To: arm design team
Subject: kick-off, six-axis collaborative welding robot arm

A contract fabricator is short of welders for small batches. It wants a robot arm that welds beside people without a fence, and it will run and repair the arms itself. We plan 400 a year.

What the arm must do:
- Carry 8 kg at the tool face out to a reach of 1,567 mm from its first axis, at up to 1,000 mm/s.
- Return to a taught point within 0.1 mm.
- Turn at least 320° in every joint, to get round a workpiece.
- Notice a touch and stop, and hold its full load when power is cut.
- Know its position after a power cut, without a homing run.
- Show from all sides that the drives are live.
- Let a welder teach points with a hand at the tool end, and feed a 24 V device there.

Where it works:
- On floor, wall or ceiling. Two people lift it into place, so 50 kg at most.
- In spatter, dust and water jets: IP65, 0 to 45 °C. None of its own cables may hang outside.
- With the customer's wire feeder and cable guides on it, which take two M8 screws 40 mm apart.
- A failed drive is changed on site within one eight-hour shift.

What it fits:
- Bed plate: four M8 on a 124 mm square, two 6 mm pins 163 mm apart.
- Tools: ISO 9409-1-50-4-M6.
- Cabinet: it holds the amplifiers and the two-channel stop circuit. It gives 200 V and 1.0 kVA through one cable, whose plug is a size 6B with 55 poles and earth.

The works cost should stay under €15,000 without the cabinet. Processes and suppliers are open.

**Design reasoning**

**Loads at full stretch**

1. The payload alone puts 8 × 9.81 × 1.567 = 123 N m on the shoulder joint, J2. The links and drives beyond it add an estimated 186 N m, so J2 holds 309 N m. On a wall, J1 sees the same. The elbow joint J3 holds about 110 N m, J4 26 and J5 17.

**Links that pass each other**

2. Links in one plane block each other long before 320°. I put the upper arm beside shoulder and elbow, with its seams 112 mm off the forearm's axis, and the wrist 165 mm to the other side. The folded forearm then passes the upper arm with about 110 mm between them, which also leaves room for a hand. Between the forearm's end and the shoulder only about 770 − 650 − 95 = 25 mm stay, where a hand can be caught; a limit on J3's travel or speed there has to be worked out.

3. The reach is 770 + √(780² + 165²) = 1,567 mm: 770 mm of upper arm, 600 mm of forearm and 180 mm from J5 to the tool face. Two equal links of 685 mm would reach as far, but add 6.5 N m of payload to J3. The upper arm holds no drive: J2's sits in the shoulder, which J2 doesn't have to lift, and J3's in the elbow.

**Joints without play, and hollow**

4. A planetary gear with one arc minute of play moves the tool 0.46 mm at full reach. I use hollow strain wave reducers with crossed roller output bearings. Each joint has a frameless motor, a spring-applied brake and two encoders, one on the motor and one on the output. One 19-bit step at the output is 0.02 mm at full reach. The difference between the encoders, with the motor current, reveals a touch.

5. Torques in N m. The motor column takes 65% efficiency; "lasting" is what the joint may give continuously.

| Joint | Needs | Motor gives | Lasting | Peak | Brake holds | Bearing tilt |
|---|---|---|---|---|---|---|
| J1, on a wall | 309 | 333 | 281 | 484 | 560 | 580 |
| J2 | 309 | 447 | 410 | 647 | 560 | 849 |
| J3 | 110 | 146 | 140 | 229 | 240 | 258 |
| J4 | 26 | 42 | 40 | 82 | 60 | 187 |
| J5 | 17 | 42 | 39 | 54 | 60 | 124 |
| J6, load 50 mm off axis | 4 | 42 | 39 | 54 | 60 | 124 |

J4's bearing also carries the outstretched forearm, about 90 N m of tilt. A size 32 reducer at J2 would save 1.9 kg, but its lasting 281 N m is too little, so J2 gets size 40.

6. J1 has size 32 so far. The bolt square leaves room for a column of Ø158 at its root, 0.6 mm clear of the bolt pockets, and a size 40 flange is Ø160.

7. J3's drive reaches to 18 mm from the forearm's axis, and J4's motor housing has a radius of 33 mm. Both don't fit in the elbow, so J4 sits in the forearm's root and faces backward.

8. J4, J5 and J6 share motor, brake, rotor shaft and tail cap. That serves the cost aim and cuts the customer's spares.

**Bent pipes at 400 a year**

9. Milled from solid, the upper arm needs a billet of 919 × 152 × 170 mm, or 64 kg, for a link of less than 8 kg. That works against the cost aim. Dies don't pay at 400 a year, and the bent hollow needs a sand core anyway. So base and links are sand cast in A356-T6, the links with 5 mm walls. A slanted opening at each bend lets the core out and gives access to screws and plugs. PC-ABS V0 covers of 2.5 mm close the openings. They pull straight from two-part moulds, without slides.

10. The links sit on the reducers by friction under class 12.9 screws. At J2, twelve M6 at 16 kN hold 12 × 16 × 0.15 × 44 = 1,270 N m, against a peak of 647. J1 holds 745 and J3 about 360, each at least 1.5 times its peak; against the 560 of J1's brake, 1.3 times is left. A dowel clocks each link.

**72 cores, 55 poles**

11. The harness runs inside, through a still or slowly turning tube in each drive. Its 16 mm bundle passes a 17 mm bush at J3, the tightest of the large joints. Where it twists, it is bent to at least three diameters.

12. Motors take 18 cores, signals 42, tool and lamps 12. The plug has 55 poles. A junction board behind it joins the lines that all axes share, which leaves 53. It also carries a lithium cell for the encoders' turn counts: J3, J4 and J6 travel more than one turn, so an output encoder alone can't tell where they are.

**Water, spatter and hands**

13. A 3 mm O-ring, squeezed 17%, runs on a hard anodised rim at five seams. J4's rim lies too deep, so a lip seal runs on a steel sleeve there. Silicone foam under the covers is squeezed from 2 to 1.3 mm; shoulder screws set that gap, so the plastic isn't overloaded. Gaps between moving links are 1 mm, and 2 mm at the light ring.

14. A milky ring with lamps behind it goes right round the elbow's front. The tool sleeve has four buttons on one flat and an M12 socket on the other. Two pads on the upper arm and four on the elbow each take two M8 screws.

**Making**

- Base and five links: sand cast; seats, bores and threads machined; painted.
- Covers and light ring: injection moulded.
- Motor housings, tail caps, collars, tool sleeve and flange: turned aluminium.
- Rotor shafts: turned C45. Cable tubes: drawn stainless, ground.
- Button and socket panels: milled flat bar.
- Brackets, socket bar and connector plate: laser cut, the brackets also bent.
- Gaskets: cut from foam sheet. Three circuit boards: FR4.
- Bought: reducers, motors, brakes, encoders, bearings, seals, connectors, buttons and screws.

**Assembly and service**

1. Build and test each drive on the bench as a cartridge.
2. Draw the harness through J1 and tie it there on the bench, then screw J1 into the base; fit junction board, connector plate and connector.
3. Add shoulder, J2 and upper arm. The links' screws are reached through the slanted openings.
4. Join forearm, J4, J5, elbow and J3 as a group and screw it to the upper arm.
5. Add wrist, J6 and tool sleeve.
6. Draw the harness in as the links go on, with only crimped contacts on its ends. Add plug housings, ties and earth lugs, then tool board, panels and tool flange, and close the covers.
7. Set each zero with a pin laid across its seam.

To change a drive, the fitter takes off the plug housings and earth lugs beyond it and draws the cables back through it.

**Check against the brief**

Two changes named below aren't in the model yet: it still has J1's size 32 drive with the lower base and narrower shoulder foot, and it lacks the second lit ring round the base column.

- 8 kg at 1,567 mm: met on floor and ceiling, except that J1's bearing may be overloaded when J2's brake drops in (see below). J2's 309 N m is 5% over its reducer's life rating of 294, and J3's 110 is over its 87; both are within the lasting limits. At 110 N m J3's reducer keeps (87 / 110)³, or half, of its rated bearing life; the life in the buyer's duty has to be worked out.
- Wall mounting: missed in part. At full stretch J1 carries 309 N m against a lasting 281. Holding there for long must be limited. With the arm straight out from the wall, a stop by J2's brake may also tilt J1's bearing past its 580 N m. Before release J1 must get J2's drive, which lasts at 410 N m and bears 849 of tilt, in a taller base that widens above the bolt heads, and the shoulder's foot must widen with it. Reducer and motor add 1.9 + 0.4 = 2.3 kg; with shaft, housing and castings I estimate 3 of the 6 kg left.
- 1,000 mm/s and 1.0 kVA: speed met, as J2 turns at 37 of its 100°/s; the supply isn't shown yet. J2 takes 309 × 0.64 / 0.65 = 304 W, brakes, electronics and tool 78 W; other axes, starts, motor heat and power factor must be added. On floor and ceiling, J1's bearing sees an estimated 480 N m of tilt in a ramped stop and nearly 560 when J2's brake drops in, against 580. That margin is thin, and J2's peak of 647 N m would exceed it, so the controller must ramp every start and stop. No ramp helps when the brake drops in, and a brake 4% over its rating passes 580; so J1 needs its new drive on floor and ceiling too.
- Return within 0.1 mm: to be tested.
- 320° a joint: met by the joints themselves, 360° or more; missed at J2 over a wide bed plate, which the arm strikes after about 210° of travel. Is that enough for the buyer, or may the arm stand on a narrow pedestal, whose height I'd have to work out? There are no hard stops; the controller watches the limits, and must do so safety-rated, as nothing else saves the harness from overtwisting.
- Touch detection: to be tested. Work without a fence: not shown; it needs a risk assessment with torch and arc, and contact forces measured to ISO/TS 15066.
- Holding without power: met, 1.8 times the load at worst.
- Position after a power cut: met while the cell is good; its life is to be tested.
- Light: met from round the forearm; missed straight along it, where elbow or forearm hides the ring, and from the upper arm's side when the arm is folded. Before release a second lit ring must go round the base column; whether any pose hides both has to be worked out.
- Teach buttons and 24 V socket: met; guiding the arm by hand is to be tested.
- 50 kg: to be weighed; 44 kg estimated, about 47 with J1's new drive, and the second lit ring comes on top.
- IP65, 0 to 45 °C: to be tested, with spatter on the plastic covers.
- No own cables outside: met. Their life in torsion is to be tested.
- Feeder and guides: met for the mounts, though their holes run through the wall, so the customer's screws need a sealing patch; missed for 8 kg with them on, as their weight comes off the payload. The buyer must name that weight, so that drives and brakes can be worked out for both; J2 has 410 − 309 = 101 N m to spare up to its lasting limit, but none up to its reducer's life rating.
- Drive change in a shift: to be tested; the harness through every joint is the price of hiding it.
- Bed plate, tool face and cabinet plug: met, with two spare poles.
- €15,000: not costed; suppliers' quotes must settle it before release. Sand castings and shared small drives serve it; the moulds weigh against it.
- The upper arm's long wall lies far from its risers and may hold a pore. The first castings should be X-rayed.

design.py (build123d, millimetres) builds the pieces and their assembly, and ends with product, the parts list, where each made piece names the folder of its shop programs. Its other words: bodies: what moves as one, the first standing still; joins: how the copies of a body hold; joints: a tree, each at 0 in the pose drawn; couples: gears, screws, belts and cables; cables: drawn only; order: each copy with the way it comes from, and how far; show: about six seconds of the product at work; stands: false if it is held, hung or bolted down; mounted: what a wall, door or bench holds; part_of: the larger machine; yearly: how many are made in a year; spec: the ratings, loads, sizes and flows of such a product; drives: what moves each axis; tools: tool points with their payload; tolerances: datums, sizes and fits that matter, by piece. Part 1 of 4:

FILE: design.py
import math
from bisect import bisect
from functools import cache
from itertools import accumulate
from types import SimpleNamespace as Sizes

from build123d import *


# ---------------------------------------------------------------- axes
SHOULDER_HEIGHT = 280  # mounting face to J2
ARM_LENGTH = 770  # J2 to J3
FOREARM_LENGTH = 600  # J3 to J5
WRIST_OFFSET = 165  # J4 to J6, along J5
FLANGE_DISTANCE = 180  # J5 to the tool face
J1_SEAM = 118  # above the mounting face
ARM_SEAM = 112  # J2 and J3 seams, beside the forearm's axis
J4_SEAM = 111  # ahead of J3
J5_SEAM = 67  # beside the forearm's axis
J6_SEAM = 99  # ahead of J5
SEAM_GAP = 1
SWING, LEAN, FOREARM_RISE, WRIST_RISE = 90, 30.3, -0.3, -50

# A link's X runs along it, Y along J2, and Z across the plane that it is symmetric about.
SHOULDER = Pos(0, 0, SHOULDER_HEIGHT) * Rot(0, -90, 0)
ARM = Pos(0, 0, SHOULDER_HEIGHT) * Rot(0, -90 - LEAN, 0)
FOREARM = Pos((ARM * Pos(ARM_LENGTH, 0, 0)).position) * Rot(0, -FOREARM_RISE, 0)
WRIST = Pos((FOREARM * Pos(FOREARM_LENGTH, WRIST_OFFSET, 0)).position) * Rot(0, -WRIST_RISE, 0)

# ---------------------------------------------------------------- the links' outer bodies
# Each link is a pipe bend, lofted through sections that fan round its inner corner. A guide row gives a section:
# x, y on the inner side; x, y on the outer side; half width; fullness of the inner and outer half (2 is an ellipse); place of the widest line.
# The first and last row lie 5 past the seam, in the stock that is milled off.
ROWS = {
    "shoulder": [
        (-166, -77.5, -166, 77.5, 77.5, 2, 2, 0.5),
        (-145, -78, -145, 78, 78, 2, 2, 0.5),
        (-120, -79.5, -120, 79.5, 79.5, 2, 2, 0.5),
        (-102, -83, -100, 83, 84, 2, 2, 0.5),
        (-94, -88, -80, 92, 94, 2, 2, 0.5),
        (-91, -91, -35, 93, 95, 2, 2.1, 0.52),
        (-89, -94, 30, 93, 95, 2, 2.4, 0.55),
        (-88, -97, 73, 42, 95, 2, 2.5, 0.55),
        (-87, -100, 83, -25, 94, 2, 2.2, 0.52),
        (-86, -104, 86, -78, 92, 2, 2, 0.5),
        (-85, -109, 85, -104, 85, 2, 2, 0.5),
        (-85, -117, 85, -117, 85, 2, 2, 0.5)],
    "arm": [
        (85, -108, -85, -108, 85, 2, 2, 0.5),
        (85, -128, -85, -135, 85, 2, 2, 0.5),
        (85, -145, -85, -170, 85, 2, 2, 0.5),
        (87, -156, -85, -228, 85, 2, 2.1, 0.5),
        (92, -163, -50, -262, 85, 2.1, 2.9, 0.5),
        (102, -167, 10, -262, 82, 2.3, 3.6, 0.48),
        (120, -169, 80, -262, 76, 2.6, 3.6, 0.48),
        (160, -170, 150, -262, 69, 2.8, 3.2, 0.5),
        (240, -170, 240, -262, 61, 2.8, 3, 0.5),
        (340, -170, 340, -262, 56, 2.8, 2.8, 0.5),
        (450, -170, 450, -262, 53, 2.8, 2.8, 0.5),
        (550, -170, 550, -262, 51.5, 2.8, 2.8, 0.5),
        (630, -170, 635, -262, 53, 2.7, 2.8, 0.5),
        (675, -168, 700, -262, 56, 2.5, 2.8, 0.48),
        (692, -164, 755, -262, 60, 2.3, 2.7, 0.47),
        (701, -157, 800, -252, 63, 2.1, 2.4, 0.5),
        (705, -149, 832, -210, 64, 2, 2, 0.5),
        (706, -139, 834, -165, 64, 2, 2, 0.5),
        (706, -126, 834, -133, 64, 2, 2, 0.5),
        (706, -108, 834, -108, 64, 2, 2, 0.5)],
    "elbow": [
        (64, -117, -64, -117, 64, 2, 2, 0.5),
        (64, -104, -64, -103, 64, 2, 2, 0.5),
        (65, -93, -72, -88, 68, 2, 2, 0.5),
        (66, -82, -97, -62, 76, 2, 2.2, 0.48),
        (68, -73, -105, -10, 80, 2, 2.4, 0.48),
        (71, -66, -80, 48, 81, 2, 2.4, 0.48),
        (75, -61, -22, 80, 80, 2, 2.3, 0.48),
        (79, -58, 35, 80, 73, 2, 2.2, 0.5),
        (83, -57, 70, 65, 62, 2, 2, 0.5),
        (88, -56, 86, 56, 56, 2, 2, 0.5),
        (95, -56, 95, 56, 56, 2, 2, 0.5)],
    "forearm": [
        (107, 55, 107, -55, 55, 2, 2, 0.5),
        (150, 53, 150, -53, 53, 2, 2, 0.5),
        (210, 47.5, 210, -47.5, 47.5, 2, 2, 0.5),
        (280, 43.5, 280, -43.5, 43.5, 2, 2, 0.5),
        (340, 43, 340, -43, 43, 2, 2, 0.5),
        (368, 43, 368, -43, 43, 2, 2, 0.5),
        (384, 43, 384, -44, 43, 2, 2, 0.5),
        (396, 43, 396, -56, 43, 2, 2.1, 0.44),
        (414, 43, 414, -59, 43, 2, 3, 0.43),
        (450, 43, 450, -60, 44, 2, 3.6, 0.43),
        (495, 43, 500, -60, 50, 2, 3.5, 0.41),
        (525, 43, 555, -60, 51, 2, 3.2, 0.38),
        (540, 44, 606, -58, 50.5, 2, 2.7, 0.42),
        (547, 48, 645, -32, 50, 2, 2.3, 0.48),
        (550, 54, 650, 12, 50, 2, 2, 0.5),
        (550, 61, 650, 48, 50, 2, 2, 0.5),
        (550, 72, 650, 72, 50, 2, 2, 0.5)],
    "wrist": [
        (50, -102, -50, -102, 50, 2, 2, 0.5),
        (50, -88, -50, -88, 50, 2, 2, 0.5),
        (50, -76, -58, -76, 51, 2, 2, 0.5),
        (51, -66, -87, -54, 53, 2, 2.5, 0.52),
        (54, -58, -92, -8, 55, 2, 3.2, 0.52),
        (58, -53, -84, 44, 55, 2, 3.2, 0.5),
        (64, -49, -30, 55, 54, 2, 2.6, 0.5),
        (73, -47, 30, 53, 50, 2, 2.1, 0.5),
        (85, -47, 75, 48, 47, 2, 2, 0.5),
        (104, -47, 104, 47, 47, 2, 2, 0.5)],
}
SECTION_POINTS, SECTIONS_A_SPAN = 14, 3
WALL, CAST_FILLET, COVER_WALL = 5, 3, 2.5
CAST_STOCK, PILOT_STOCK, CAST_DRAFT, PRINT_LENGTH = 2, 4, 1.5, 35  # stock on milled faces and in pilot bores, their draft, core prints

# ---------------------------------------------------------------- screws (ISO 4762, ISO 7380, ISO 273)
# Each has a nylon patch all round (DIN 267-28), which locks it, seals a hole that goes through, and doesn't craze the covers
PITCH = {2: 0.4, 3: 0.5, 4: 0.7, 5: 0.8, 6: 1, 8: 1.25, 12: 1}
CLEAR = {2: 2.4, 3: 3.4, 4: 4.5, 5: 5.5, 6: 6.6, 8: 9}
CAP_HEAD = {2: (3.8, 1.5), 3: (5.5, 2.5), 4: (7, 3), 5: (8.5, 4), 6: (10, 5), 8: (13, 6)}  # diameter, key
# The links sit on the outputs by class 12.9 screws with hardened captive washers (ISO 10644), which keep the castings under 210 MPa.
# At 7, 11.5 and 16 kN in M4, M5 and M6, friction of 0.15 holds 745 N m at J1, 1,270 at J2 and 360 at J3: 1.5 times the peak, and more than the brake gives.
# The foot bolts have such washers too, and are tightened to 25 N m: 18 kN each and 160 MPa on the foot, against a pull of 3.7 kN at J2's peak.
WASHER = {3: (7, 0.5), 4: (9, 0.8), 5: (10, 1), 6: (12, 1.6), 8: (15, 1.6)}  # diameter, thickness
BUTTON_HEAD = {3: (5.7, 1.65, 2), 4: (7.6, 2.2, 2.5), 8: (14, 4.4, 5)}  # diameter, height, key
# A dowel clocks each drive in its link, each link on its reducer, and the tool flange on its sleeve. It is pressed into the bare housing, link or sleeve, and slides into the other piece.
DOWEL_D, DOWEL_LENGTH = 4, 10
LEAD_IN, SLIP, WIDE_SLIP, BOND, STATOR_BOND = 0.5, 0.04, 0.1, 0.05, 0.15  # chamfer of a seat; play of a pilot, of a wide one, of a bonded seat, and of a stator's
PRESS, RUBBER_PRESS = 0.01, 0.3  # by which a dowel or a bearing's seat, and a rubber piece, is larger than its hole
CLOSE = 0.02  # play of a code ring
EDGE_BREAK = 0.4  # the chamfer on a link's seams and pad pockets; its cover seats have one too, which the model leaves out
MARK_D, MARK_DEPTH, MARK_RUN_OUT = 2.5, 2.5, 3  # the zero notches on both sides of each seam: a pin laid into both sets the axis to zero

# ---------------------------------------------------------------- covers
# The seat is a slanted plane from a to b. On it: the opening (two circles u, r, joined), and the shoulder screws (u, v, the shoulder's length), mirrored in v.
COVERS = {
    "Shoulder cap": Sizes(link="shoulder", a=(85, -58), b=(-66, 92), side=1, blunt=3, opening=((92, 72), (122, 72)), screws=((23, 38, 6), (107, 81, 10), (191, 38, 6))),
    "Lower arm cover": Sizes(link="arm", a=(97, -262), b=(-85, -199), side=-1, blunt=3, opening=((94, 60), (102, 60)), screws=((30, 41, 6), (97, 72, 10), (161, 38, 10))),
    "Upper arm cover": Sizes(link="arm", a=(696, -263), b=(833, -190), side=1, blunt=5, opening=((73, 43), (85, 43)), screws=((27, 28, 6), (81, 50, 6), (133, 30, 6))),
    "Elbow cap": Sizes(link="elbow", a=(62, 66), b=(-96, -46), side=1, blunt=0, opening=((78, 58), (118, 58)), screws=((19, 34, 6), (97, 67, 10), (177, 36, 10))),
    "Forearm cover": Sizes(link="forearm", a=(386, -46), b=(650, 14), side=1, blunt=1, opening=((55, 20), (220, 36)), screws=((28, 28, 10), (117, 41, 10), (211, 42.5, 10), (262, 0, 10))),
    "Wrist cap": Sizes(link="wrist", a=(52, 50), b=(-83, -48), side=1, blunt=1, opening=((58, 37), (118, 37)), screws=((22, 24, 6), (88, 47.5, 10), (153, 27, 10))),
}
# A screw's shoulder stops on the casting, at 0.4 N m, and sets the gap, so that the plastic bears only the foam's 30 N
COVER_SCREW = Sizes(m=3, thread=7, neck=2.2, neck_length=1.5, shoulder=4, head=7, high=3, key=2)
COVER_HOLE, COVER_POCKET, COVER_BOSS, MOULD_DRAFT = 4.5, 8, 11, 1
BOSS_ROOM = 10  # a boss nearer than this to the rim runs out into the wall
BOSS_FREE, BOSS_FILLETS = 13, (0.6, 1.25)  # the round at its root: a quarter of the wall, where more would leave a lump, and half of it from this far in
COVER_LAND = 0.5  # the upright edge of a cover's rim
POCKET_STEEP, POCKET_LIP, POCKET_NOTCH = 35, 1, 6  # in a wall within this angle of the pull, a pocket's lip ends this thick, in a notch this wide
GATE_LAP = 1.5  # the gate lies under the thin end, where the rim is so much wider and the gasket stands back from it
RIM = 7  # the flange under a cover
GASKET, GASKET_GAP, GASKET_INSET = 2, 1.3, 0.5  # soft closed-cell silicone foam, free and squeezed
SHEET_GASKET, SHEET_GASKET_GAP = 1, 0.8  # solid rubber, under the connector

# ---------------------------------------------------------------- earth: each casting and the tool sleeve has a screw of its own, on bare metal
EARTH_SCREW, EARTH_LENGTH = 4, 6
LUG = Sizes(palm=8, hole=4.3, thick=0.8, reach=12, barrel=3.9, bore=2.3, crimp=5)  # ring terminal, DIN 46234 4-2.5
EARTHS = {"Shoulder cap": (142, -77, 105), "Lower arm cover": (175, 0, 180), "Elbow cap": (51, 60, -55), "Forearm cover": (136, 37, -35), "Wrist cap": (105, -44, 130)}  # on its seat: u, v, the lug's angle
BASE_EARTH, BASE_EARTH_BOSS = (34, 36, 12), 14  # on a boss of the floor, behind the connector's window
TOOL_EARTH = (55, 205, 105)  # on the sleeve's web: its circle, its angle there, and the lug's angle from the radius
BASE_EARTH_LOOP, TOOL_EARTH_WAY = (72, 68, 38), (24, 12, 6.5)  # the slack of the base's lead: its top, its y and its level at the connector; a corner of the tool's, from the lug

# ---------------------------------------------------------------- harness, all
# Each lead is a cable for torsion: fine-stranded ETFE cores in a sheath of 0.25 of PUR. They lie loose beside each other, so that a joint winds them round each other.
LEADS = {
    **{f"J{k} motor": 4 if k <= 3 else 3.2 for k in range(1, 7)},  # three phases: 0.75 mm2 on J1 to J3, 0.3 mm2 on J4 to J6
    **{f"J{k} signal": 3.3 for k in range(1, 7)}, "tool": 3.7, "lamps": 2.1,  # 7 cores in a braid, 10 cores and 2 cores, of 0.14 mm2
    "earth": 2.2}  # one core of 1.5 mm2
SIGNAL_CORE, READER_LEAD = 0.8, 2  # one core of 0.14 mm2; the encoder's five
BOARD_LEAD = 4.2  # 12 cores of 0.25 mm2, from the battery board to the connector


def lay(radius, *leads):
    """The places of leads that lie side by side round the harness's middle line."""
    steps = [LEADS[a] + LEADS[b] for a, b in zip(leads, leads[1:] + leads[:1])]
    angles = [2 * math.pi * run / sum(steps) for run in accumulate([0, *steps])]
    return {lead: (radius * math.cos(angle), radius * math.sin(angle)) for lead, angle in zip(leads, angles)}


SLIM = lay(2.25, "earth", "J6 signal", "tool", "J6 motor")  # through J5
THIN = {"tool": (0, 0), **lay(3.6, "earth", "J6 signal", "J4 motor", "J5 motor", "J5 signal", "J4 signal", "J6 motor")}  # through J4
THICK = {**SLIM, **lay(6, "lamps", "J1 signal", "J4 motor", "J3 motor", "J5 motor", "J2 motor", "J2 signal", "J5 signal", "J3 signal", "J4 signal", "J1 motor")}
SPREAD = {lead: (1.2 * x, 1.2 * y) for lead, (x, y) in THICK.items()}  # in a grip
THICK_BUNDLE, THIN_BUNDLE, SLIM_BUNDLE, TWO_LEADS = 16, 11, 8.2, 4.2  # what a tie closes round
THICK_BEND, THIN_BEND, SLIM_BEND, PAIR_BEND = 48, 36, 26, 20  # where a bundle twists, it is bent to three times its diameter or more
STILL_BEND, BASE_BEND = 16, 20  # where it lies still, each lead is
BRACKET = Sizes(sheet=1.5, foot=9, screws=16, wide=24, bend=5.5, step=8, tongue=16, length=25, ear=2, ties=(13, 19.5))  # x from its two screws
TIE_WIDTH, TIE_THICK, LEAD_TONGUE = 4.8, 1.2, 50  # the last is the height of the bracket for J4's leads
TIED = ("Lower arm cover", "Upper arm cover", "Forearm cover")  # under these, a bracket reaches into the opening from the thin end of the seat
PLUG = Sizes(body=(10, 5), pitch=3, sunk=8, flange=(21, 6, 2), thick=2, proud=6, screws=16, play=0.2)  # a socket with its plug in; both take crimped contacts
BAR_AT, BAR, BAR_SCREWS, BAR_SOCKETS = 100, (14, 68, 2), 60, 24  # two leads run on from J4's sockets to a second pair, on a bar across the forearm's opening

# ---------------------------------------------------------------- pads for wire feeder and cable guides, each with two M8 holes
PAD_PITCH, PAD_LENGTH, PAD_SCREW, PAD_POCKET, PAD_SINK, PAD_OVERRUN = 40, 70, 8, 16, 4.5, 1.5
PAD_SHAPES = {"arm": Sizes(width=28, depth=16, slope=28, blend=5, boss=20), "elbow": Sizes(width=20, depth=30, slope=8, blend=2.5, boss=34)}
ARM_FACE, ARM_PADS, PAD_BOSS = -265, (160, 636), 16
PADS = {
    "arm": [Plane((x, ARM_FACE, 0), (0, 0, 1), (0, -1, 0)) for x in ARM_PADS],
    "elbow": [Plane((x, y, side * z), along, (0, 0, side)) for side in (1, -1) for x, y, z, along in ((0, -94, 69.5, (1, 0, 0)), (76, 0, 68, (0, 1, 0)))],
}
BOSSED = {"arm": PADS["arm"], "elbow": PADS["elbow"][::2]}  # low pads have a boss inside for their threads

# ---------------------------------------------------------------- drives, all
# A drive is a cartridge. Its z runs toward the output, from the seat of the reducer's flange.
HOUSING_FLANGE, INPUT_END, HUB_WEB, BEARING_WIDTH, HOUSING_END = 8, 7, 5, 7, 9
COLLAR_SUNK, COLLAR_PROUD, NECK_END = 3, 5, -5  # the cable tube's collar, in the output and in the next link; its neck, inside the reducer
COLLAR_SCREW, COLLAR_THREAD = 12, 5.5  # three screws hold it: their length, and their thread in the output
BUSH_LENGTH, BARB, BARB_LENGTH, BUSH_SLIT, BUSH_FLANGE = 2.5, 0.35, 1.3, 2.5, 1.5  # the bushes that snap into both mouths of a drive; at J1's and J2's tail and J6's output a grip takes its place
GRIP_HOLES, GRIP_FLANGE = (-1.5, 2.2), 3  # J6's grip, for the tool's cable and the earth lead
# An O-ring in a groove of the skirt closes each seam. Free, it is as wide as its groove, and slides over the reducer's flange; a ramp then leads it onto the housing's hard anodised rim.
SEAL_CORD, SEAL_GLAND, SEAL_WIDTH, SEAL_LEVEL, SKIRT_GAP, SEAL_RAMP = 3, 2.5, 3.6, -3.5, 0.5, (0.7, 1.5)  # 17% of squeeze, of which the fits' scatter leaves 9% at worst
DISC_HUB, DISC_FLOAT = 7, 1  # the brake's disc slides on its flats
STUD, BOARD, LEAD_HOLE = 5, 1.6, 5  # a standoff's thread; circuit boards; the way of the motor's leads
HOLDING_SCREWS, SEAT_DOWEL = (15, 165), 285  # angles of the two M3 that keep reducer and housing together, and of the housing's dowel
ENCODER_RING, ENCODER_GAP, READER = 5, 1, 3  # the reader scans each ring all round, and bears 0.4 more or less of gap
RING_DISC, RING_HUB, SET_SCREW, SET_LEVEL = 1.2, 3.5, (2, 3), 2.9  # a code ring's disc, its hub's wall, and the set screw in that
# The tail cap centres brake, reader and the tube's bearing on the housing, and carries sockets and harness. Its levels count from its back.
CAP_WALL, CAP_SPIGOT, TUBE_BEARING, KEY_HOLE = 2.5, 3, 4, 3
RING_ROOM, TUBE_LEAD = 0.8, (0.5, 1)  # the cap holds the output's code ring within 0.4 of the axis, and the tube's cone finds it
FLOAT, FLOAT_CORD, FLOAT_GLAND, FLOAT_GROOVE = 0.25, 1.5, 1.25, 2  # the tube's bearing floats in an O-ring, so that a cap 0.14 off the axis presses on the tube with 55 N at most
CAP_BEARING = BUSH_LENGTH + 1.5
CAP_LEDGE = CAP_BEARING + TUBE_BEARING + ENCODER_RING + ENCODER_GAP
CAP_HEIGHT = CAP_LEDGE + READER + ENCODER_GAP + ENCODER_RING + 1
MOTORS = {  # each is wound to give its lasting torque up to its rpm, where its back EMF is 136 V or less of the 200; kt in N m an ampere
    115: Sizes(od=115, stack=25, ends=6.5, gap=87, bore=72, rim=2.8, slots=24, poles=28, torque=4.3, rpm=3000, kt=0.75, core=1.6, grams=(549, 370, 367)),
    100: Sizes(od=100, stack=20, ends=6, gap=75, bore=62, rim=2.5, slots=24, poles=28, torque=3.2, rpm=3000, kt=0.75, core=1.6, grams=(380, 250, 226)),
    85: Sizes(od=85, stack=13, ends=5.5, gap=63, bore=51, rim=2.2, slots=18, poles=20, torque=1.4, rpm=4000, kt=0.55, core=1.6, grams=(164, 168, 120)),
    60: Sizes(od=60, stack=13, ends=4.5, gap=45, bore=37, rim=1.8, slots=18, poles=20, torque=0.65, rpm=3000, kt=0.75, core=1.25, grams=(88, 46, 52)),
}
TAILS = {  # all that follows the rotor shaft's tail: bearing and flats; the cable tube with its bearing; brake; encoders; the bracket's screws and their threads' depth
    35: Sizes(d=35, race=47, bearing="6807", flats=33, end=32.5, bore=29, tube=25, tube_bore=23, tube_race=32, tube_bearing="6705",
              brake=92, thick=19, pcd=82, m=4, screw=45, sunk=5, torque=3.5, grams=480, ring=50, reader=75, bracket=20.5, stud=5.25),
    25: Sizes(d=25, race=37, bearing="6805", flats=23.4, end=23, bore=21, tube=20, tube_bore=18, tube_race=27, tube_bearing="6704",
              brake=72, thick=14, pcd=64, m=3, screw=40, sunk=4, torque=1.5, grams=260, ring=40, reader=57, bracket=33, stud=5.75),
    20: Sizes(d=20, race=32, bearing="6804", flats=18.8, end=18.4, bore=16, tube=15, tube_bore=13, tube_race=21, tube_bearing="6702",
              brake=56, thick=14, pcd=49, m=3, screw=40, sunk=4, torque=0.6, grams=150, ring=32, reader=42, bracket=15.5, stud=5.75),
}


def drive(motor, tail, **reducer):
    """A reducer's sizes, with the levels of all that is stacked behind it."""
    d = Sizes(motor=MOTORS[motor], tail=TAILS[tail], **reducer)
    d.input = -d.depth - INPUT_END
    d.stack_top = -d.depth - 2 - d.motor.ends
    d.stack_foot = d.stack_top - d.motor.stack
    d.floor = d.stack_foot - d.motor.ends - 1.5
    d.end = d.floor - HOUSING_END
    d.brake_back = d.end - d.tail.thick
    d.back = d.brake_back - CAP_HEIGHT
    d.reader = d.back + CAP_LEDGE
    d.tube_end = d.back + CAP_BEARING + 0.3
    return d


# By the reducer's size; "in" is its input end, "out" its output face, "hub" the floor of the link that is screwed to that; "track" the housing's rim; "tilt" the moment in N m that its output bearing may carry.
# Size 40 is a type with a slim flange, which fits inside the seam; 32 and 25 are high-torque types.
DRIVES = {
    40: drive(115, 35, ratio=160, rated=294, tilt=849, od=160, track=161, flange=14, holding=20, pcd=146, n=12, m=6, screw=35, body=132, barrel=137, depth=40, bore=46, shaft=55, in_d=64, in_pcd=55, in_m=4,
              out_z=30, out_d=112, out_pcd=88, out_n=12, out_m=6, out_screw=20, collar=68, collar_pcd=62, collar_m=3, hub=12, grams=(4200, 1350, 660)),
    32: drive(100, 35, ratio=160, rated=178, tilt=580, od=147, track=148, flange=11, holding=16, pcd=132, n=12, m=5, screw=30, body=115, barrel=120, depth=32.5, bore=36, shaft=44, in_d=54, in_pcd=45, in_m=4,
              out_z=25, out_d=97, out_pcd=72, out_n=12, out_m=5, out_screw=25, collar=56, collar_pcd=50, collar_m=3, hub=18, grams=(3060, 900, 400)),
    25: drive(85, 25, ratio=160, rated=87, tilt=258, od=115, track=116, flange=9, holding=16, pcd=102, n=12, m=4, screw=25, body=90, barrel=95, depth=27.5, bore=29, shaft=35, in_d=42, in_pcd=35.5, in_m=3,
              out_z=21, out_d=76, out_pcd=57, out_n=12, out_m=4, out_screw=16, collar=45, collar_pcd=41, collar_m=2, hub=10, grams=(1428, 420, 200)),
    20: drive(60, 20, ratio=100, rated=40, tilt=187, od=95, track=95, flange=7, holding=12, pcd=84, n=12, m=3, screw=20, body=74, barrel=78, depth=25.5, bore=21, shaft=26, in_d=34, in_pcd=27.5, in_m=3,
              out_z=19, out_d=62, out_pcd=46, out_n=8, out_m=4, out_screw=16, collar=35, collar_pcd=31, collar_m=2, hub=10, grams=(938, 276, 120)),
    17: drive(60, 20, ratio=100, rated=24, tilt=124, od=84, track=85, flange=7, holding=12, pcd=74, n=12, m=3, screw=20, body=64, barrel=68, depth=28.5, bore=19, shaft=24, in_d=34, in_pcd=27.5, in_m=3,
              out_z=20, out_d=54, out_pcd=40, out_n=12, out_m=3, out_screw=10, collar=32, collar_pcd=28, collar_m=2, hub=5.5, grams=(680, 200, 120)),
}
BASE_TOP, J4_SUNK = 146, 35  # J1's drive stands on a spigot inside the shoulder; J4's lies sunk in the forearm's root
# The shoulder's floor carries the whole arm. It swells to a boss under J1's screws, and the cutter runs out of that in the air, so that it leaves no corner.
SHOULDER_FLOOR = Sizes(thick=14, boss=82, slope=30, blend=10, faced=91)
J4_FACE = J4_SEAM + J4_SUNK


def mount(face, toward, across):
    """A drive's place on a link: the middle of the face that its housing lies on, the way to its output, and its x."""
    return Plane(Vector(face) + Vector(toward) * HOUSING_FLANGE, across, toward)


# Each drive twice: in the link that holds it, and in the link that its output turns. On J3 and J5, standoffs raise the harness's bracket for a wide bend.
J1 = Sizes(size=32, seat=mount((0, 0, BASE_TOP), (0, 0, 1), (0, 1, 0)), hub=mount((BASE_TOP - SHOULDER_HEIGHT, 0, 0), (1, 0, 0), (0, 1, 0)), bundle=THICK_BUNDLE, raised=0)
J2 = Sizes(size=40, seat=mount((0, -ARM_SEAM, 0), (0, -1, 0), (-1, 0, 0)), hub=mount((0, -ARM_SEAM, 0), (0, -1, 0), (-1, 0, 0)), bundle=THICK_BUNDLE, raised=0)
J3 = Sizes(size=25, seat=mount((0, -ARM_SEAM, 0), (0, -1, 0), (1, 0, 0)), hub=mount((ARM_LENGTH, -ARM_SEAM, 0), (0, -1, 0), (1, 0, 0)), bundle=THICK_BUNDLE, raised=25)
J4 = Sizes(size=20, seat=mount((J4_FACE, 0, 0), (-1, 0, 0), (0, -1, 0)), hub=mount((J4_FACE, 0, 0), (-1, 0, 0), (0, -1, 0)))
J5 = Sizes(size=17, seat=mount((FOREARM_LENGTH, J5_SEAM, 0), (0, 1, 0), (-1, 0, 0)), hub=mount((0, J5_SEAM - WRIST_OFFSET, 0), (0, 1, 0), (-1, 0, 0)), bundle=THIN_BUNDLE, raised=8)
J6 = Sizes(size=17, seat=mount((J6_SEAM, 0, 0), (1, 0, 0), (0, -1, 0)), hub=mount((J6_SEAM, 0, 0), (1, 0, 0), (0, -1, 0)), bundle=SLIM_BUNDLE, raised=0)
SEATS = {"base": [J1], "shoulder": [J2], "arm": [], "elbow": [J3], "forearm": [J4, J5], "wrist": [J6]}
HUBS = {"shoulder": [J1], "arm": [J2, J3], "elbow": [J4], "forearm": [], "wrist": [J5]}
MARKS = {  # a link's zero notches, each as a step from its axis
    "shoulder": [(J1, (0, 0, -77.5)), (J2, (0, 0, 85))], "arm": [(J2, (0, 0, 85)), (J3, (0, 0, 64))], "elbow": [(J3, (-64, 0, 0)), (J4, (0, -56, 0))],
    "forearm": [(J4, (0, -55, 0)), (J5, (0, 0, -50))], "wrist": [(J5, (0, 0, -50)), (J6, (0, -47, 0))]}

# ---------------------------------------------------------------- base
FOOT, FOOT_CORNER, FOOT_THICK, FOOT_FILLET = 176, 35, 14, 8
FOOT_BOLTS, FOOT_BOLT, FOOT_SEAT, FOOT_POCKET = 124, 8, 11, 16
FOOT_PINS, FOOT_PIN, FOOT_PIN_DEPTH = 163, 6, 8  # two dowel holes from below
COLUMN_D, COLUMN_DRAFT, BASE_WALL, BASE_FLOOR = 154.5, 1, 5.5, 6
BOX_WIDTH, BOX_ROOM, BOX_FACE, BOX_TOP, BOX_WALL = 106, 98, 95, 87, 8  # the connector box at the rear
PLATE_WIDTH, PLATE_HEIGHT, PLATE_LEVEL, PLATE, PLATE_SCREW = 104, 78, 46, 4, 4
PLATE_SCREWS, WINDOW = (92, 33), (78, 64, 6)  # pitch across and up; width, height, corner
# The plate is drawn down on the metal, and an O-ring round the window is squeezed 25% by its groove's depth alone: bore and cord; the groove's middle line; its width and depth
PLATE_SEAL, PLATE_SEAL_LINE, PLATE_GROOVE = (90, 2), (82.6, 69.6, 8.5), (2.6, 1.5)
INLET_LEVEL, INLET_FLANGE, INLET_SCREWS, INLET_CUT, INLET_HEIGHT, INLET_LEVERS = 33, (80, 43), (70, 32), (52, 35), 29, 114  # industrial connector, size 6B
# The battery board is also the junction of the six signal leads: a leg on each side of the connector's insert carries three of their sockets
BATTERY_BOARD, BATTERY_LEVEL, BATTERY_SCREWS, BATTERY_PLUG = (76, 26, 5), 64, (68, 40), (0, -9)  # the last is the socket of the two leads to the connector
BOARD_LEG, LEG_SOCKET, LEG_PITCH, BOARD_PLUG = (12, 32, 2), -16, 8, 9  # a leg's width, length and root; its first socket and their pitch; the height of a JST PHD plug
LEG_AXES = {-1: ("J3", "J5", "J2"), 1: ("J4", "J1", "J6")}  # on each leg from the top down, as their leads lie in the harness
HOLDER_Y, HOLDER_PEGS, HOLDER_PEG = 3.5, (23.24, 6), 2.64  # the holder of an AA cell, Keystone 2460

# ---------------------------------------------------------------- light ring, of milky polycarbonate
RING_START, RING_END, RING_D, RING_WALL = 90, 110, 111, 2.5
NOSE_D, NOSE_BORE, NOSE_WALL = 75, 58, 6  # the elbow's nose through the ring
NOSE_SEAL, NOSE_SEAL_WIDTH, LIP_SQUEEZE = 100, 7, 0.3
TRACK_WALL, TRACK_WIDTH = 0.3, 7  # the ground steel sleeve on the nose, on which the lip runs
RING_LINE = 1  # a groove across the ring carries J4's zero mark to the seam
LAMP_BOARD, LAMP_PCD, LAMP_SPACER, LAMP_HOLE = (77, 103), 90, 5, 11

# ---------------------------------------------------------------- tool end, with x from J5
SLEEVE_D, SLEEVE_END, SLEEVE_CHAMBER = 94, 171, 64
FLANGE_DISC, FLANGE_THICK, FLANGE_PCD, FLANGE_SPREAD, FLANGE_THREAD = 79, 7, 70.5, 35, 7.5
TOOL_RIM, TOOL_RECESS, TOOL_RECESS_DEPTH, TOOL_PCD, TOOL_SCREW, TOOL_PIN = 63, 31.5, 6, 50, 6, 6  # ISO 9409-1-50-4-M6
PANEL_FLAT, PANEL_START, PANEL_END, PANEL_WIDTH, PANEL_THICK, PANEL_PLAY = 41, 123, 168, 44, 4, 0.2
PANEL_BEVEL, PANEL_SLOPE, PANEL_CLEAR = 4.5, 30, 0.15
PANEL_SCREWS, PANEL_POCKET, PANEL_GRIP, PANEL_THREAD = (35, 36), 4.5, 2, 3.8  # an M2 screw is sunk in each corner
BUTTON_X, BUTTON_Y, BUTTON_THREAD = (140, 156), 10, 12
SOCKET_X, EARTH_X, TOOL_EARTH_LENGTH = 141, 156, 10  # the tool socket and a screw for a tool's earth lead, on a second panel opposite the buttons
TOOL_BOARD, TOOL_POSTS, TOOL_POST, TOOL_WINDOW, TOOL_PLUGS = (62, 30), 54, 15, 11, 10  # the harness comes up through the window, between its two sockets


# ---------------------------------------------------------------- lofts
def blended(rows):
    """Sections on the smooth curve that the guide rows steer: it starts and ends on a row, and touches the middle between any two."""
    mix = lambda a, b, t: [u + (v - u) * t for u, v in zip(a, b)]
    mids = [rows[0], *(mix(a, b, 0.5) for a, b in zip(rows[1:-2], rows[2:-1])), rows[-1]]
    steps = [k / SECTIONS_A_SPAN for k in range(SECTIONS_A_SPAN)]
    return [mix(mix(a, row, t), mix(row, b, t), t) for a, row, b in zip(mids, rows[1:-1], mids[1:]) for t in steps] + [rows[-1]]


def half_section(xi, yi, xo, yo, half, n_inner, n_outer, widest):
    """Evenly spaced points from the inner side over the top to the outer side."""
    fine = []
    for k in range(241):
        cos, sin = math.cos(k * math.pi / 240), math.sin(k * math.pi / 240) * (k < 240)
        power = 2 / (n_inner if cos > 0 else n_outer)
        t = widest + (-widest if cos > 0 else 1 - widest) * abs(cos) ** power
        fine.append((xi + (xo - xi) * t, yi + (yo - yi) * t, half * sin ** power))
    run = [0, *accumulate(math.dist(a, b) for a, b in zip(fine, fine[1:]))]
    spots = [(min(bisect(run, s := run[-1] * k / SECTION_POINTS), 240) - 1, s) for k in range(SECTION_POINTS + 1)]
    return [Vector(fine[i]) + (Vector(fine[i + 1]) - Vector(fine[i])) * ((s - run[i]) / (run[i + 1] - run[i])) for i, s in spots]


def net(link, wall=0):
    """The points of all sections, moved in square to the skin by a wall."""
    grid = [half_section(*row) for row in blended(ROWS[link])]
    if not wall:
        return grid
    moved = []
    for i, line in enumerate(grid):
        ring = [Vector(line[1].X, line[1].Y, -line[1].Z), *line, Vector(line[-2].X, line[-2].Y, -line[-2].Z)]
        centre, points = (line[0] + line[-1]) / 2, []
        for j, point in enumerate(line):
            along = grid[min(i + 1, len(grid) - 1)][j] - grid[max(i - 1, 0)][j]
            if i in (0, len(grid) - 1):  # an end stays flat
                along = (line[-1] - line[0]).cross(Vector(0, 0, 1))
            normal = along.cross(ring[j + 2] - ring[j]).normalized()
            points.append(point + normal * math.copysign(wall, normal.dot(centre - point)))
        moved.append(points)
    return moved


@cache
def body(link, wall=0):
    """A link's outer body, or with a wall the room inside it."""
    sections = []
    for line in net(link, wall):
        ways = [Vector(0, 0, way * (line[1] - line[0]).length) for way in (1, -1)]
        sections.append(Wire([Edge.make_spline(line, ways, parameters=list(range(len(line))), scale=False)]))
    half = Shell.make_loft(sections).face()
    ends = [Face(Wire([end.edge(), end.edge().mirror(Plane.XY)])) for end in (sections[0], sections[-1])]
    return Solid(Shell([half, half.mirror(Plane.XY), *ends]))


# ---------------------------------------------------------------- features that the links share
def ring_of(pcd, count, start=0):
    """Points of a bolt circle."""
    return [(pcd / 2 * math.cos(a := math.radians(start + 360 * k / count)), pcd / 2 * math.sin(a)) for k in range(count)]


def turned(*steps):
    """A round body about z, through points (diameter, z) of its section."""
    with BuildPart() as part:
        with BuildSketch(Plane.XZ):
            Polygon(*[(d / 2, z) for d, z in steps], align=None)
        revolve(axis=Axis.Z)
    return part.part


def rod(d, start, end):
    """A cylinder along z, for bores and bosses."""
    return Solid.make_cylinder(d / 2, abs(end - start), Plane.XY.offset(min(start, end)))


def rounded_rod(d, start, end):
    """A core's plug, rounded at its start."""
    plug = rod(d, start, end)
    return plug.fillet(CAST_FILLET, plug.edges().filter_by(GeomType.CIRCLE).sort_by_distance((0, 0, start))[:1])


def at_angles(pcd, *angles):
    return [point for angle in angles for point in ring_of(pcd, 1, angle)]


def rods(d, start, end, points):
    return [Pos(*point) * rod(d, start, end) for point in points]


def blind_thread(m, depth, top, point):
    """A tapped hole down from a level, with the drill's way three pitches deeper."""
    core, end = m - PITCH[m], top - depth - 3 * PITCH[m]
    return Pos(*point) * turned((0, top + 1), (m, top + 1), (m, top - depth), (core, top - depth), (core, end), (0, end - 0.18 * core))


def seat_plane(name):
    cover = COVERS[name]
    along = (Vector(cover.b) - Vector(cover.a)).normalized()
    return Plane(cover.a, along, along.cross(Vector(0, 0, cover.side)))


def covers_of(link):
    return [name for name, cover in COVERS.items() if cover.link == link]


def cover_screws(name):
    return [(u, side * v, length) for u, v, length in COVERS[name].screws for side in ((1, -1) if v else (1,))]


def cover_taps(name):
    """The M3 holes in a cover's seat: for its screws, a bracket, and the bar of J4's sockets."""
    harness = (pair(bracket_foot(name), BRACKET.screws) if name in TIED else []) + (pair(BAR_AT, BAR_SCREWS) if name == "Forearm cover" else [])
    return [screw[:2] for screw in cover_screws(name)] + harness


def bracket_foot(name):
    """Where a bracket's screws stand on a cover's seat, so that its step hangs just inside the opening."""
    u, r = COVERS[name].opening[0]
    return round(u - math.sqrt(r ** 2 - (BRACKET.tongue / 2) ** 2) - BRACKET.bend + 1)


def pair(x, pitch):
    return [(x, side * pitch / 2) for side in (1, -1)]


def opening(name):
    """The hole under a cover: two circles and their tangents."""
    (u1, r1), (u2, r2) = COVERS[name].opening
    sin = (r1 - r2) / (u2 - u1)
    (a, b), (c, d) = [(u + r * sin, r * math.sqrt(1 - sin ** 2)) for u, r in ((u1, r1), (u2, r2))]
    with BuildSketch() as sketch:
        with BuildLine():
            ThreePointArc((a, b), (u1 - r1, 0), (a, -b))
            Line((a, -b), (c, -d))
            ThreePointArc((c, -d), (u2 + r2, 0), (c, d))
            Line((c, d), (a, b))
        make_face()
    return sketch.sketch


def seam_plane(joint, link):
    """The face where a link ends at a joint, looking out of the link."""
    if joint is J4:
        return Plane((RING_START, 0, 0), (0, 1, 0), (1, 0, 0)) if link == "elbow" else Plane((J4_SEAM + SEAM_GAP, 0, 0), (0, 1, 0), (-1, 0, 0))
    if joint in SEATS[link]:
        return joint.seat.offset(-HOUSING_FLANGE)
    return Plane(joint.hub.offset(skirt_start(joint)).origin, joint.hub.x_dir, -joint.hub.z_dir)


def seam_d(joint, link):
    """The link's diameter at a seam is that of its nearer end row."""
    return 2 * min((ROWS[link][0], ROWS[link][-1]), key=lambda row: (Vector(row[:2]) - seam_plane(joint, link).origin).length)[4]


def skirt_start(joint):
    return SEAM_GAP - HOUSING_FLANGE - (BASE_TOP - J1_SEAM if joint is J1 else 0)


def ring_depth(joint):
    """The solid ring in a link that takes a drive's screws."""
    return 2 * DRIVES[joint.size].m + 2


def beyond(plane, stock, half_width):
    """All that lies past a milled face. With stock, that face is a low roof, which leaves the sand."""
    rise = math.tan(math.radians(CAST_DRAFT)) * bool(stock)
    edge = stock + rise * (half_width - 200)
    with BuildPart() as part:
        with BuildSketch(Plane(plane.origin, plane.y_dir, plane.x_dir)):
            Polygon((-200, edge), *([(0, stock + rise * half_width)] if stock else []), (200, edge), (200, 300), (-200, 300), align=None)
        extrude(amount=400, both=True)
    return part.part


def pad(shape):
    """A pad as cast, with sloping flanks; its face is milled down to z = 0."""
    with BuildPart() as part:
        for z in (CAST_STOCK, -shape.depth):
            grow = -2 * z * math.tan(math.radians(shape.slope))
            with BuildSketch(Plane.XY.offset(z)):
                SlotOverall(PAD_LENGTH + grow, shape.width + grow)
        loft()
    return part.part


def pad_holes():
    return [(side * PAD_PITCH / 2, 0) for side in (1, -1)]


@cache
def outside(link, stock=0):
    """A link without its hollow: the body, cut off at seams and covers, with its pads."""
    half_width = max(row[4] for row in ROWS[link])
    with BuildPart() as part:
        add(body(link))
        for plane in PADS.get(link, ()):
            add(plane * pad(PAD_SHAPES[link]))
            fillet(part.edges(Select.NEW), PAD_SHAPES[link].blend)
            if not stock:
                with Locations(plane):
                    Box(PAD_LENGTH + 20, PAD_SHAPES[link].width + 2 * PAD_OVERRUN, 10, align=(Align.CENTER, Align.CENTER, Align.MIN), mode=Mode.SUBTRACT)
        for joint in SEATS[link] + HUBS[link]:
            add(beyond(seam_plane(joint, link), stock, half_width), mode=Mode.SUBTRACT)
        for name in covers_of(link):
            add(beyond(seat_plane(name).offset(-GASKET_GAP), stock, half_width), mode=Mode.SUBTRACT)
        if link == "elbow":
            face = J4.hub.offset(DRIVES[J4.size].out_z)
            nose = J4.hub * rod(NOSE_D + 2 * stock, 0, J4_FACE - RING_START)
            add(nose - beyond(Plane(face.origin, face.x_dir, -face.z_dir), stock, NOSE_D / 2))
    return part.part


def floor_back(joint):
    """The level of a hub's floor on the link's inside, as cast."""
    d = DRIVES[joint.size]
    if joint is J4:
        return J4_FACE - HOUSING_FLANGE - RING_START + NOSE_WALL
    return d.out_z + (SHOULDER_FLOOR.thick if joint is J1 else d.hub + CAST_STOCK)


@cache
def hollow(link):
    """The sand core: the room inside the wall, less rings, floors and rims, and its prints through every opening."""
    ends = [(seat_plane(name).offset(-GASKET_GAP - RIM), None) for name in covers_of(link)]
    ends += [(joint.seat.offset(-HOUSING_FLANGE - ring_depth(joint)), joint) for joint in SEATS[link]]
    ends += [(-joint.hub.offset(floor_back(joint)), joint) for joint in HUBS[link]]
    with BuildPart() as part:
        add(body(link, WALL))
        for plane in BOSSED.get(link, ()):
            with BuildSketch(plane):
                SlotOverall(PAD_LENGTH, PAD_SHAPES[link].boss)
            extrude(amount=-PAD_BOSS, taper=10, mode=Mode.SUBTRACT)
            fillet(part.edges(Select.NEW), CAST_FILLET)
        for plane, joint in ends:
            add(plane * rod(DRIVES[joint.size].od + 70, 0, 100) if joint else beyond(plane, 0, 0), mode=Mode.SUBTRACT)
            fillet(part.edges(Select.LAST).filter_by(lambda edge: all(abs(plane.to_local_coords(edge @ t).Z) < 0.01 for t in (0.2, 0.8))), CAST_FILLET)
        if J1 in HUBS[link]:
            d = DRIVES[J1.size]
            with BuildSketch(J1.hub.offset(d.out_z + d.hub + CAST_STOCK)):
                Circle(SHOULDER_FLOOR.boss / 2)
            extrude(amount=SHOULDER_FLOOR.thick - d.hub - CAST_STOCK - 1, taper=SHOULDER_FLOOR.slope - 90, mode=Mode.SUBTRACT)
            fillet(part.edges(Select.NEW), SHOULDER_FLOOR.blend)
        for joint in SEATS[link]:
            d, mouth = DRIVES[joint.size], J4_SUNK if joint is J4 else 0
            add(joint.seat * rod(d.barrel - 2 * CAST_STOCK, -HOUSING_FLANGE - ring_depth(joint) - 2, mouth + PRINT_LENGTH))
            if joint is J4:
                add(joint.seat * rounded_rod(d.od - 2 * CAST_STOCK, CAST_STOCK - HOUSING_FLANGE, mouth + PRINT_LENGTH))
        for joint in HUBS[link]:
            d = DRIVES[joint.size]
            back = d.out_z + d.hub + CAST_STOCK
            if joint is J4:
                add(joint.hub * rounded_rod(NOSE_BORE, back, floor_back(joint) + 2))
            else:
                add(joint.hub * rounded_rod(d.od - 2 * CAST_STOCK, d.out_z - CAST_STOCK, skirt_start(joint) - PRINT_LENGTH))
            add(joint.hub * rod(d.collar - 2 * (PILOT_STOCK if link == "arm" else CAST_STOCK), d.out_z - PRINT_LENGTH, back + 2))
        for name in covers_of(link):
            extrude(seat_plane(name).offset(-GASKET_GAP - RIM - 0.5) * opening(name), amount=PRINT_LENGTH, dir=seat_plane(name).z_dir)
    return part.part

def seat_cuts(joint):
    """The bore, the tapped holes and the dowel's hole that take a drive."""
    d, foot = DRIVES[joint.size], -HOUSING_FLANGE - ring_depth(joint)
    top = -HOUSING_FLANGE
    cuts = [turned((0, top + 1), (d.barrel + 2 * LEAD_IN + 2, top + 1), (d.barrel, top - LEAD_IN), (d.barrel, foot - 1), (0, foot - 1))]
    cuts += rods(d.m, foot - 1, top + 1, ring_of(d.pcd, d.n)) + rods(DOWEL_D + 0.1, top - DOWEL_LENGTH / 2 - 0.5, top + 1, at_angles(d.pcd, SEAT_DOWEL))
    if joint is J4:
        mouth = J4_SUNK - SEAM_GAP + top
        step = mouth - NOSE_SEAL_WIDTH - LEAD_IN
        cuts.append(turned((0, mouth + 1), (NOSE_SEAL + 2 * LEAD_IN + 2, mouth + 1), (NOSE_SEAL, mouth - LEAD_IN), (NOSE_SEAL, step), (d.od + 1, step), (d.od + 1, top), (0, top)))
    return [joint.seat * cut for cut in cuts]


def screw_seat(d):
    return WASHER[d.out_m][0] + 0.5


def seal_groove(d):
    """Its diameter and its two flanks."""
    return d.track + 2 * SEAL_GLAND, SEAL_LEVEL - SEAL_WIDTH / 2, SEAL_LEVEL + SEAL_WIDTH / 2


def spot_face(d):
    """The back of a hub's floor, where its screws bear."""
    return SHOULDER_FLOOR.faced if d is DRIVES[J1.size] else d.out_pcd + screw_seat(d)


def dowel_at(d):
    return ring_of(d.out_pcd, 1, 180 / d.out_n)


def hub_cuts(joint):
    """The skirt with its seal's groove, the floor, pilot bore and screw holes with which a link sits on a reducer's output."""
    d = DRIVES[joint.size]
    back, mouth, skirt = d.out_z + d.hub, skirt_start(joint), d.track + 2 * SKIRT_GAP
    clear, screws = back + CAST_STOCK + 1, ring_of(d.out_pcd, d.out_n)
    groove, low, high = seal_groove(d)
    start = ([(0, d.out_z - 1), (d.collar + 2 * LEAD_IN, d.out_z - 1)] if joint is J4 else
             [(0, mouth - 1), (skirt + 2 * LEAD_IN + 2, mouth - 1), (skirt, mouth + LEAD_IN), (skirt, low), (groove, low), (groove, high), (skirt, high), (skirt, d.out_z)])
    cuts = [turned(*start, (d.collar + 2 * LEAD_IN, d.out_z), (d.collar, d.out_z + LEAD_IN), (d.collar, clear), (0, clear))]
    cuts += rods(screw_seat(d), back, clear, screws) if joint in HUBS["arm"] else [rod(spot_face(d), back, clear)]
    cuts += rods(CLEAR[d.out_m], d.out_z - 1, clear, screws) + rods(DOWEL_D, d.out_z - 1, clear, dowel_at(d))
    return [joint.hub * cut for cut in cuts]


def mark_point(link, joint):
    """A zero notch's place on its seam."""
    seam = seam_plane(joint, link)
    return tuple(seam.to_local_coords(seam.origin + next(Vector(step) for marked, step in MARKS[link] if marked is joint)))[:2]


def notch(point):
    """A zero notch in a seam's face, which runs out through the skin."""
    with BuildPart() as part:
        with BuildSketch(Plane((*point, -MARK_DEPTH), (*point, 0), (0, 0, 1))):
            SlotCenterPoint((MARK_RUN_OUT / 2, 0), (0, 0), MARK_D)
        extrude(amount=MARK_DEPTH + 1)
    return part.part


def machined(link):
    """A link as it leaves the mill."""
    with BuildPart() as part:
        add(outside(link))
        add(hollow(link), mode=Mode.SUBTRACT)
        for joint in SEATS[link]:
            add(seat_cuts(joint), mode=Mode.SUBTRACT)
        for joint in HUBS[link]:
            add(hub_cuts(joint), mode=Mode.SUBTRACT)
        for name in covers_of(link):
            with Locations(seat_plane(name).offset(-GASKET_GAP)):
                with Locations(*cover_taps(name)):
                    Hole(COVER_SCREW.m / 2, RIM + 2.5)
                if name in EARTHS:
                    with Locations(EARTHS[name][:2]):
                        Hole(EARTH_SCREW / 2, RIM + 2.5)
        for plane in PADS.get(link, ()):
            with Locations(plane):
                with Locations(*pad_holes()):
                    CounterBoreHole(PAD_SCREW / 2, PAD_POCKET / 2, PAD_SINK, PAD_BOSS + 4)
                    mouth = PAD_POCKET / 2 + EDGE_BREAK
                    Cone(mouth - 1, mouth, 1, align=(Align.CENTER, Align.CENTER, Align.MAX), mode=Mode.SUBTRACT)
        for joint, _ in MARKS[link]:
            edge = seam_d(joint, link) - 2 * EDGE_BREAK
            add(seam_plane(joint, link) * turned((edge - 1, 0.5), (edge + 4, -2), (edge + 9, 0.5)), mode=Mode.SUBTRACT)
            add(seam_plane(joint, link) * notch(mark_point(link, joint)), mode=Mode.SUBTRACT)
    return part.part


# ---------------------------------------------------------------- castings
def column_d(z):
    return COLUMN_D + 2 * (J1_SEAM - z) * math.tan(math.radians(COLUMN_DRAFT))


BOX = Plane((0, BOX_FACE, PLATE_LEVEL), (-1, 0, 0), (0, 1, 0))  # the connector box's face


def plate_screws():
    return [(side * PLATE_SCREWS[0] / 2, k * PLATE_SCREWS[1]) for side in (1, -1) for k in (-1, 0, 1)]


def beside_seal(by):
    """Width, height and corner of a line that runs beside the plate's O-ring."""
    width, height, corner = PLATE_SEAL_LINE
    return width + 2 * by, height + 2 * by, corner + by


def foot_bolts():
    return [(x * FOOT_BOLTS / 2, y * FOOT_BOLTS / 2) for x in (1, -1) for y in (1, -1)]


@cache
def base_outside(stock=0):
    spigot = DRIVES[J1.size].od + 2 * stock
    with BuildPart() as part:
        with BuildSketch(Plane.XY.offset(-stock)) as foot:
            Rectangle(FOOT, FOOT)
            chamfer(foot.vertices(), FOOT_CORNER)
            fillet(foot.vertices(), 3)
        extrude(amount=FOOT_THICK + stock, taper=COLUMN_DRAFT + 0.5)
        with BuildSketch(Plane.XZ) as column:
            root = column_d(FOOT_THICK) / 2
            Polygon((0, 1), (root + FOOT_FILLET, 1), (root + FOOT_FILLET, FOOT_THICK), (root, FOOT_THICK), (column_d(J1_SEAM + stock) / 2, J1_SEAM + stock),
                    (spigot / 2 + stock / 4, J1_SEAM + stock), (spigot / 2, BASE_TOP + stock), (0, BASE_TOP + stock), align=None)
            fillet(column.vertices().sort_by_distance((root, FOOT_THICK, 0))[0], FOOT_FILLET - 1)
        revolve(axis=Axis.Z)
        with BuildSketch(Plane.XY.offset(-stock)):
            with Locations((0, 30)):
                RectangleRounded(BOX_WIDTH + 2, BOX_FACE + 8 - 30, 2, align=(Align.CENTER, Align.MIN))
        extrude(amount=BOX_TOP + stock, taper=COLUMN_DRAFT)
        slope = Rot(COLUMN_DRAFT * bool(stock), 0, 0)
        add(Pos(0, BOX_FACE + stock, BOX_TOP) * slope * Solid.make_box(200, 50, 300, Plane((-100, 0, -150))), mode=Mode.SUBTRACT)
    return part.part


@cache
def base_hollow():
    d, foot = DRIVES[J1.size], BASE_TOP - ring_depth(J1)
    inner, neck, mouth = COLUMN_D - 2 * BASE_WALL, d.pcd + d.m + 4, d.barrel - 2 * CAST_STOCK
    with BuildPart() as part:
        with BuildSketch(Plane.XY.offset(BASE_FLOOR + 0.5)):
            Rectangle(BOX_ROOM, BOX_FACE - BOX_WALL, align=(Align.CENTER, Align.MIN))
        extrude(amount=BOX_TOP - 2 * BASE_FLOOR + 0.5)
        fillet(part.edges(), CAST_FILLET - 0.5)
        add(turned((0, BASE_FLOOR), (inner - 3, BASE_FLOOR), (inner + 3, BASE_FLOOR + 3), (inner, J1_SEAM - 14), (neck, J1_SEAM - 6), (neck, foot - 2), (neck - 4, foot),
                   (mouth, foot), (mouth - 2, BASE_TOP + PRINT_LENGTH), (0, BASE_TOP + PRINT_LENGTH)))
        with BuildSketch(Plane.XY.offset(BASE_EARTH[2] + CAST_STOCK)):
            with Locations(BASE_EARTH[:2]):
                Circle(BASE_EARTH_BOSS / 2)
        extrude(amount=-BASE_EARTH[2], taper=-5, mode=Mode.SUBTRACT)
        fillet(part.edges(Select.NEW), CAST_FILLET)
    return part.part


@cache
def make_base():
    with BuildPart() as base:
        add(base_outside())
        add(base_hollow(), mode=Mode.SUBTRACT)
        add(seat_cuts(J1), mode=Mode.SUBTRACT)
        chamfer(base.faces().sort_by(Axis.Z)[-1].outer_wire().edges(), LEAD_IN)
        add(rods(FOOT_POCKET, FOOT_SEAT, 40, foot_bolts()) + rods(CLEAR[FOOT_BOLT], -1, 20, foot_bolts()), mode=Mode.SUBTRACT)
        add(rods(FOOT_PIN, -1, FOOT_PIN_DEPTH, ring_of(FOOT_PINS, 2)), mode=Mode.SUBTRACT)
        add(rods(MARK_D, J1_SEAM - MARK_DEPTH, J1_SEAM + 1, [(0, -COLUMN_D / 2)]), mode=Mode.SUBTRACT)
        add(rods(BASE_EARTH_BOSS + 2, BASE_EARTH[2], BASE_EARTH[2] + CAST_STOCK + 1, [BASE_EARTH[:2]]), mode=Mode.SUBTRACT)
        add(blind_thread(EARTH_SCREW, EARTH_LENGTH + 1, BASE_EARTH[2], BASE_EARTH[:2]), mode=Mode.SUBTRACT)
        with BuildSketch(BOX):
            RectangleRounded(*WINDOW)
        extrude(amount=-BOX_WALL - 1, mode=Mode.SUBTRACT)
        with BuildSketch(BOX):
            RectangleRounded(*beside_seal(PLATE_GROOVE[0] / 2))
            RectangleRounded(*beside_seal(-PLATE_GROOVE[0] / 2), mode=Mode.SUBTRACT)
        extrude(amount=-PLATE_GROOVE[1], mode=Mode.SUBTRACT)
        with Locations(BOX):
            with Locations(*plate_screws()):
                Hole(PLATE_SCREW / 2, BOX_WALL + 1)
    return base.part


@cache
def make_shoulder():
    return machined("shoulder")


@cache
def make_upper_arm():
    return machined("arm")


@cache
def make_elbow():
    with BuildPart() as elbow:
        add(machined("elbow"))
        tip = DRIVES[J4.size].out_z
        add(J4.hub * turned((NOSE_D - 3, tip - 0.5), (NOSE_D + 1, tip - 0.5), (NOSE_D + 1, tip + 1.5)), mode=Mode.SUBTRACT)  # leads the seal on
        with Locations(seam_plane(J4, "elbow")):
            with Locations(*lamp_screws()):
                Hole(1.5, NOSE_WALL + 3)
            with Locations((LAMP_PCD / 2, 0)):  # for the lamps' plug
                Hole(LAMP_HOLE / 2, NOSE_WALL + 1)
    return elbow.part


@cache
def make_forearm():
    return machined("forearm")


@cache
def make_wrist():
    return machined("wrist")


def lamp_screws():
    return ring_of(LAMP_PCD, 3, 60)


# ---------------------------------------------------------------- covers and gaskets, on their seat plane
@cache
def cover_outside(name):
    cover = COVERS[name]
    with BuildPart() as part:
        add(body(cover.link).moved(seat_plane(name).location.inverse()))
        with Locations((cover.blunt, 0, COVER_LAND)):  # the thin end is cut back straight
            Box(300, 300, 100, align=(Align.MIN, Align.CENTER, Align.MIN), mode=Mode.INTERSECT)
        extrude(part.faces().sort_by(Axis.Z)[0], amount=COVER_LAND)
    return part.part


def cone(d, start, end):
    """A round pin that widens by the mould's draft from start to end."""
    wide = d + 2 * abs(end - start) * math.tan(math.radians(MOULD_DRAFT))
    return turned((0, start), (d, start), (wide, end), (0, end))


def to_rim(name, u, v):
    """The shortest step from a screw to its cover's edge."""
    rim = cover_outside(name).faces().sort_by(Axis.Z)[0].outer_wire()
    return rim.closest_points(Vertex(u, v, 0))[0] - Vector(u, v)


def boss(name, u, v, d, top, taper):
    """A screw's boss, or the room under its seat. Near the rim it runs out into the wall."""
    outward = to_rim(name, u, v)
    with BuildPart() as part:
        with BuildSketch(Plane((u, v, -2), outward, (0, 0, 1))):
            if outward.length < BOSS_ROOM:
                SlotCenterPoint((10, 0), (0, 0), d)
            else:
                Circle(d / 2)
        extrude(amount=top + 2, taper=taper)
    return part.part


@cache
def cover_room(name):
    """The inside of a cover, less a boss for each screw, which is rounded at its root and cored up to the screw's seat."""
    inside = body(COVERS[name].link, COVER_WALL).moved(seat_plane(name).location.inverse())
    with BuildPart() as part:
        add(inside)
        with Locations((COVERS[name].blunt + GATE_LAP + COVER_WALL, 0, -1)):  # the land on the gasket keeps its width at the thin end
            Box(300, 300, 100, align=(Align.MIN, Align.CENTER, Align.MIN), mode=Mode.INTERSECT)
        for u, v, length in cover_screws(name):
            add(boss(name, u, v, COVER_BOSS, 70, -MOULD_DRAFT), mode=Mode.SUBTRACT)
            fillet(part.edges(Select.NEW).filter_by(lambda edge: edge.center().Z > -0.9), BOSS_FILLETS[to_rim(name, u, v).length > BOSS_FREE])
        for u, v, length in cover_screws(name):
            add(boss(name, u, v, COVER_POCKET, length - GASKET_GAP - COVER_WALL, MOULD_DRAFT) & inside)
    return part.part


def pocket(name, u, v, length):
    """The room for a screw's head. In a steep wall it would run out in a feather edge, which a notch takes off."""
    outward = to_rim(name, u, v).normalized()
    lip = Axis(Vector(u, v) + outward * (COVER_POCKET / 2 + POCKET_LIP), (0, 0, 1))
    skin, normal = max(cover_outside(name).find_intersection_points(lip), key=lambda hit: hit[0].Z)
    with BuildPart() as part:
        add(Pos(u, v) * cone(COVER_POCKET, length - GASKET_GAP, 80))
        if normal.Z < math.sin(math.radians(POCKET_STEEP)):
            with BuildSketch(Plane((u, v, max(skin.Z, length - GASKET_GAP)), outward, (0, 0, 1))):
                Rectangle(COVER_POCKET, POCKET_NOTCH, align=(Align.MIN, Align.CENTER))
            extrude(amount=20, taper=-MOULD_DRAFT)
    return part.part


def cover_pockets(name):
    return [pocket(name, *screw) for screw in cover_screws(name)]


def cover_holes(name):
    return [Pos(u, v) * cone(COVER_HOLE, length - GASKET_GAP + 0.5, -1) for u, v, length in cover_screws(name)]


@cache
def make_cover(name):
    with BuildPart() as cover:
        add(cover_outside(name))
        add(cover_room(name), mode=Mode.SUBTRACT)
        add(cover_pockets(name), mode=Mode.SUBTRACT)
        add(cover_holes(name), mode=Mode.SUBTRACT)
    return cover.part
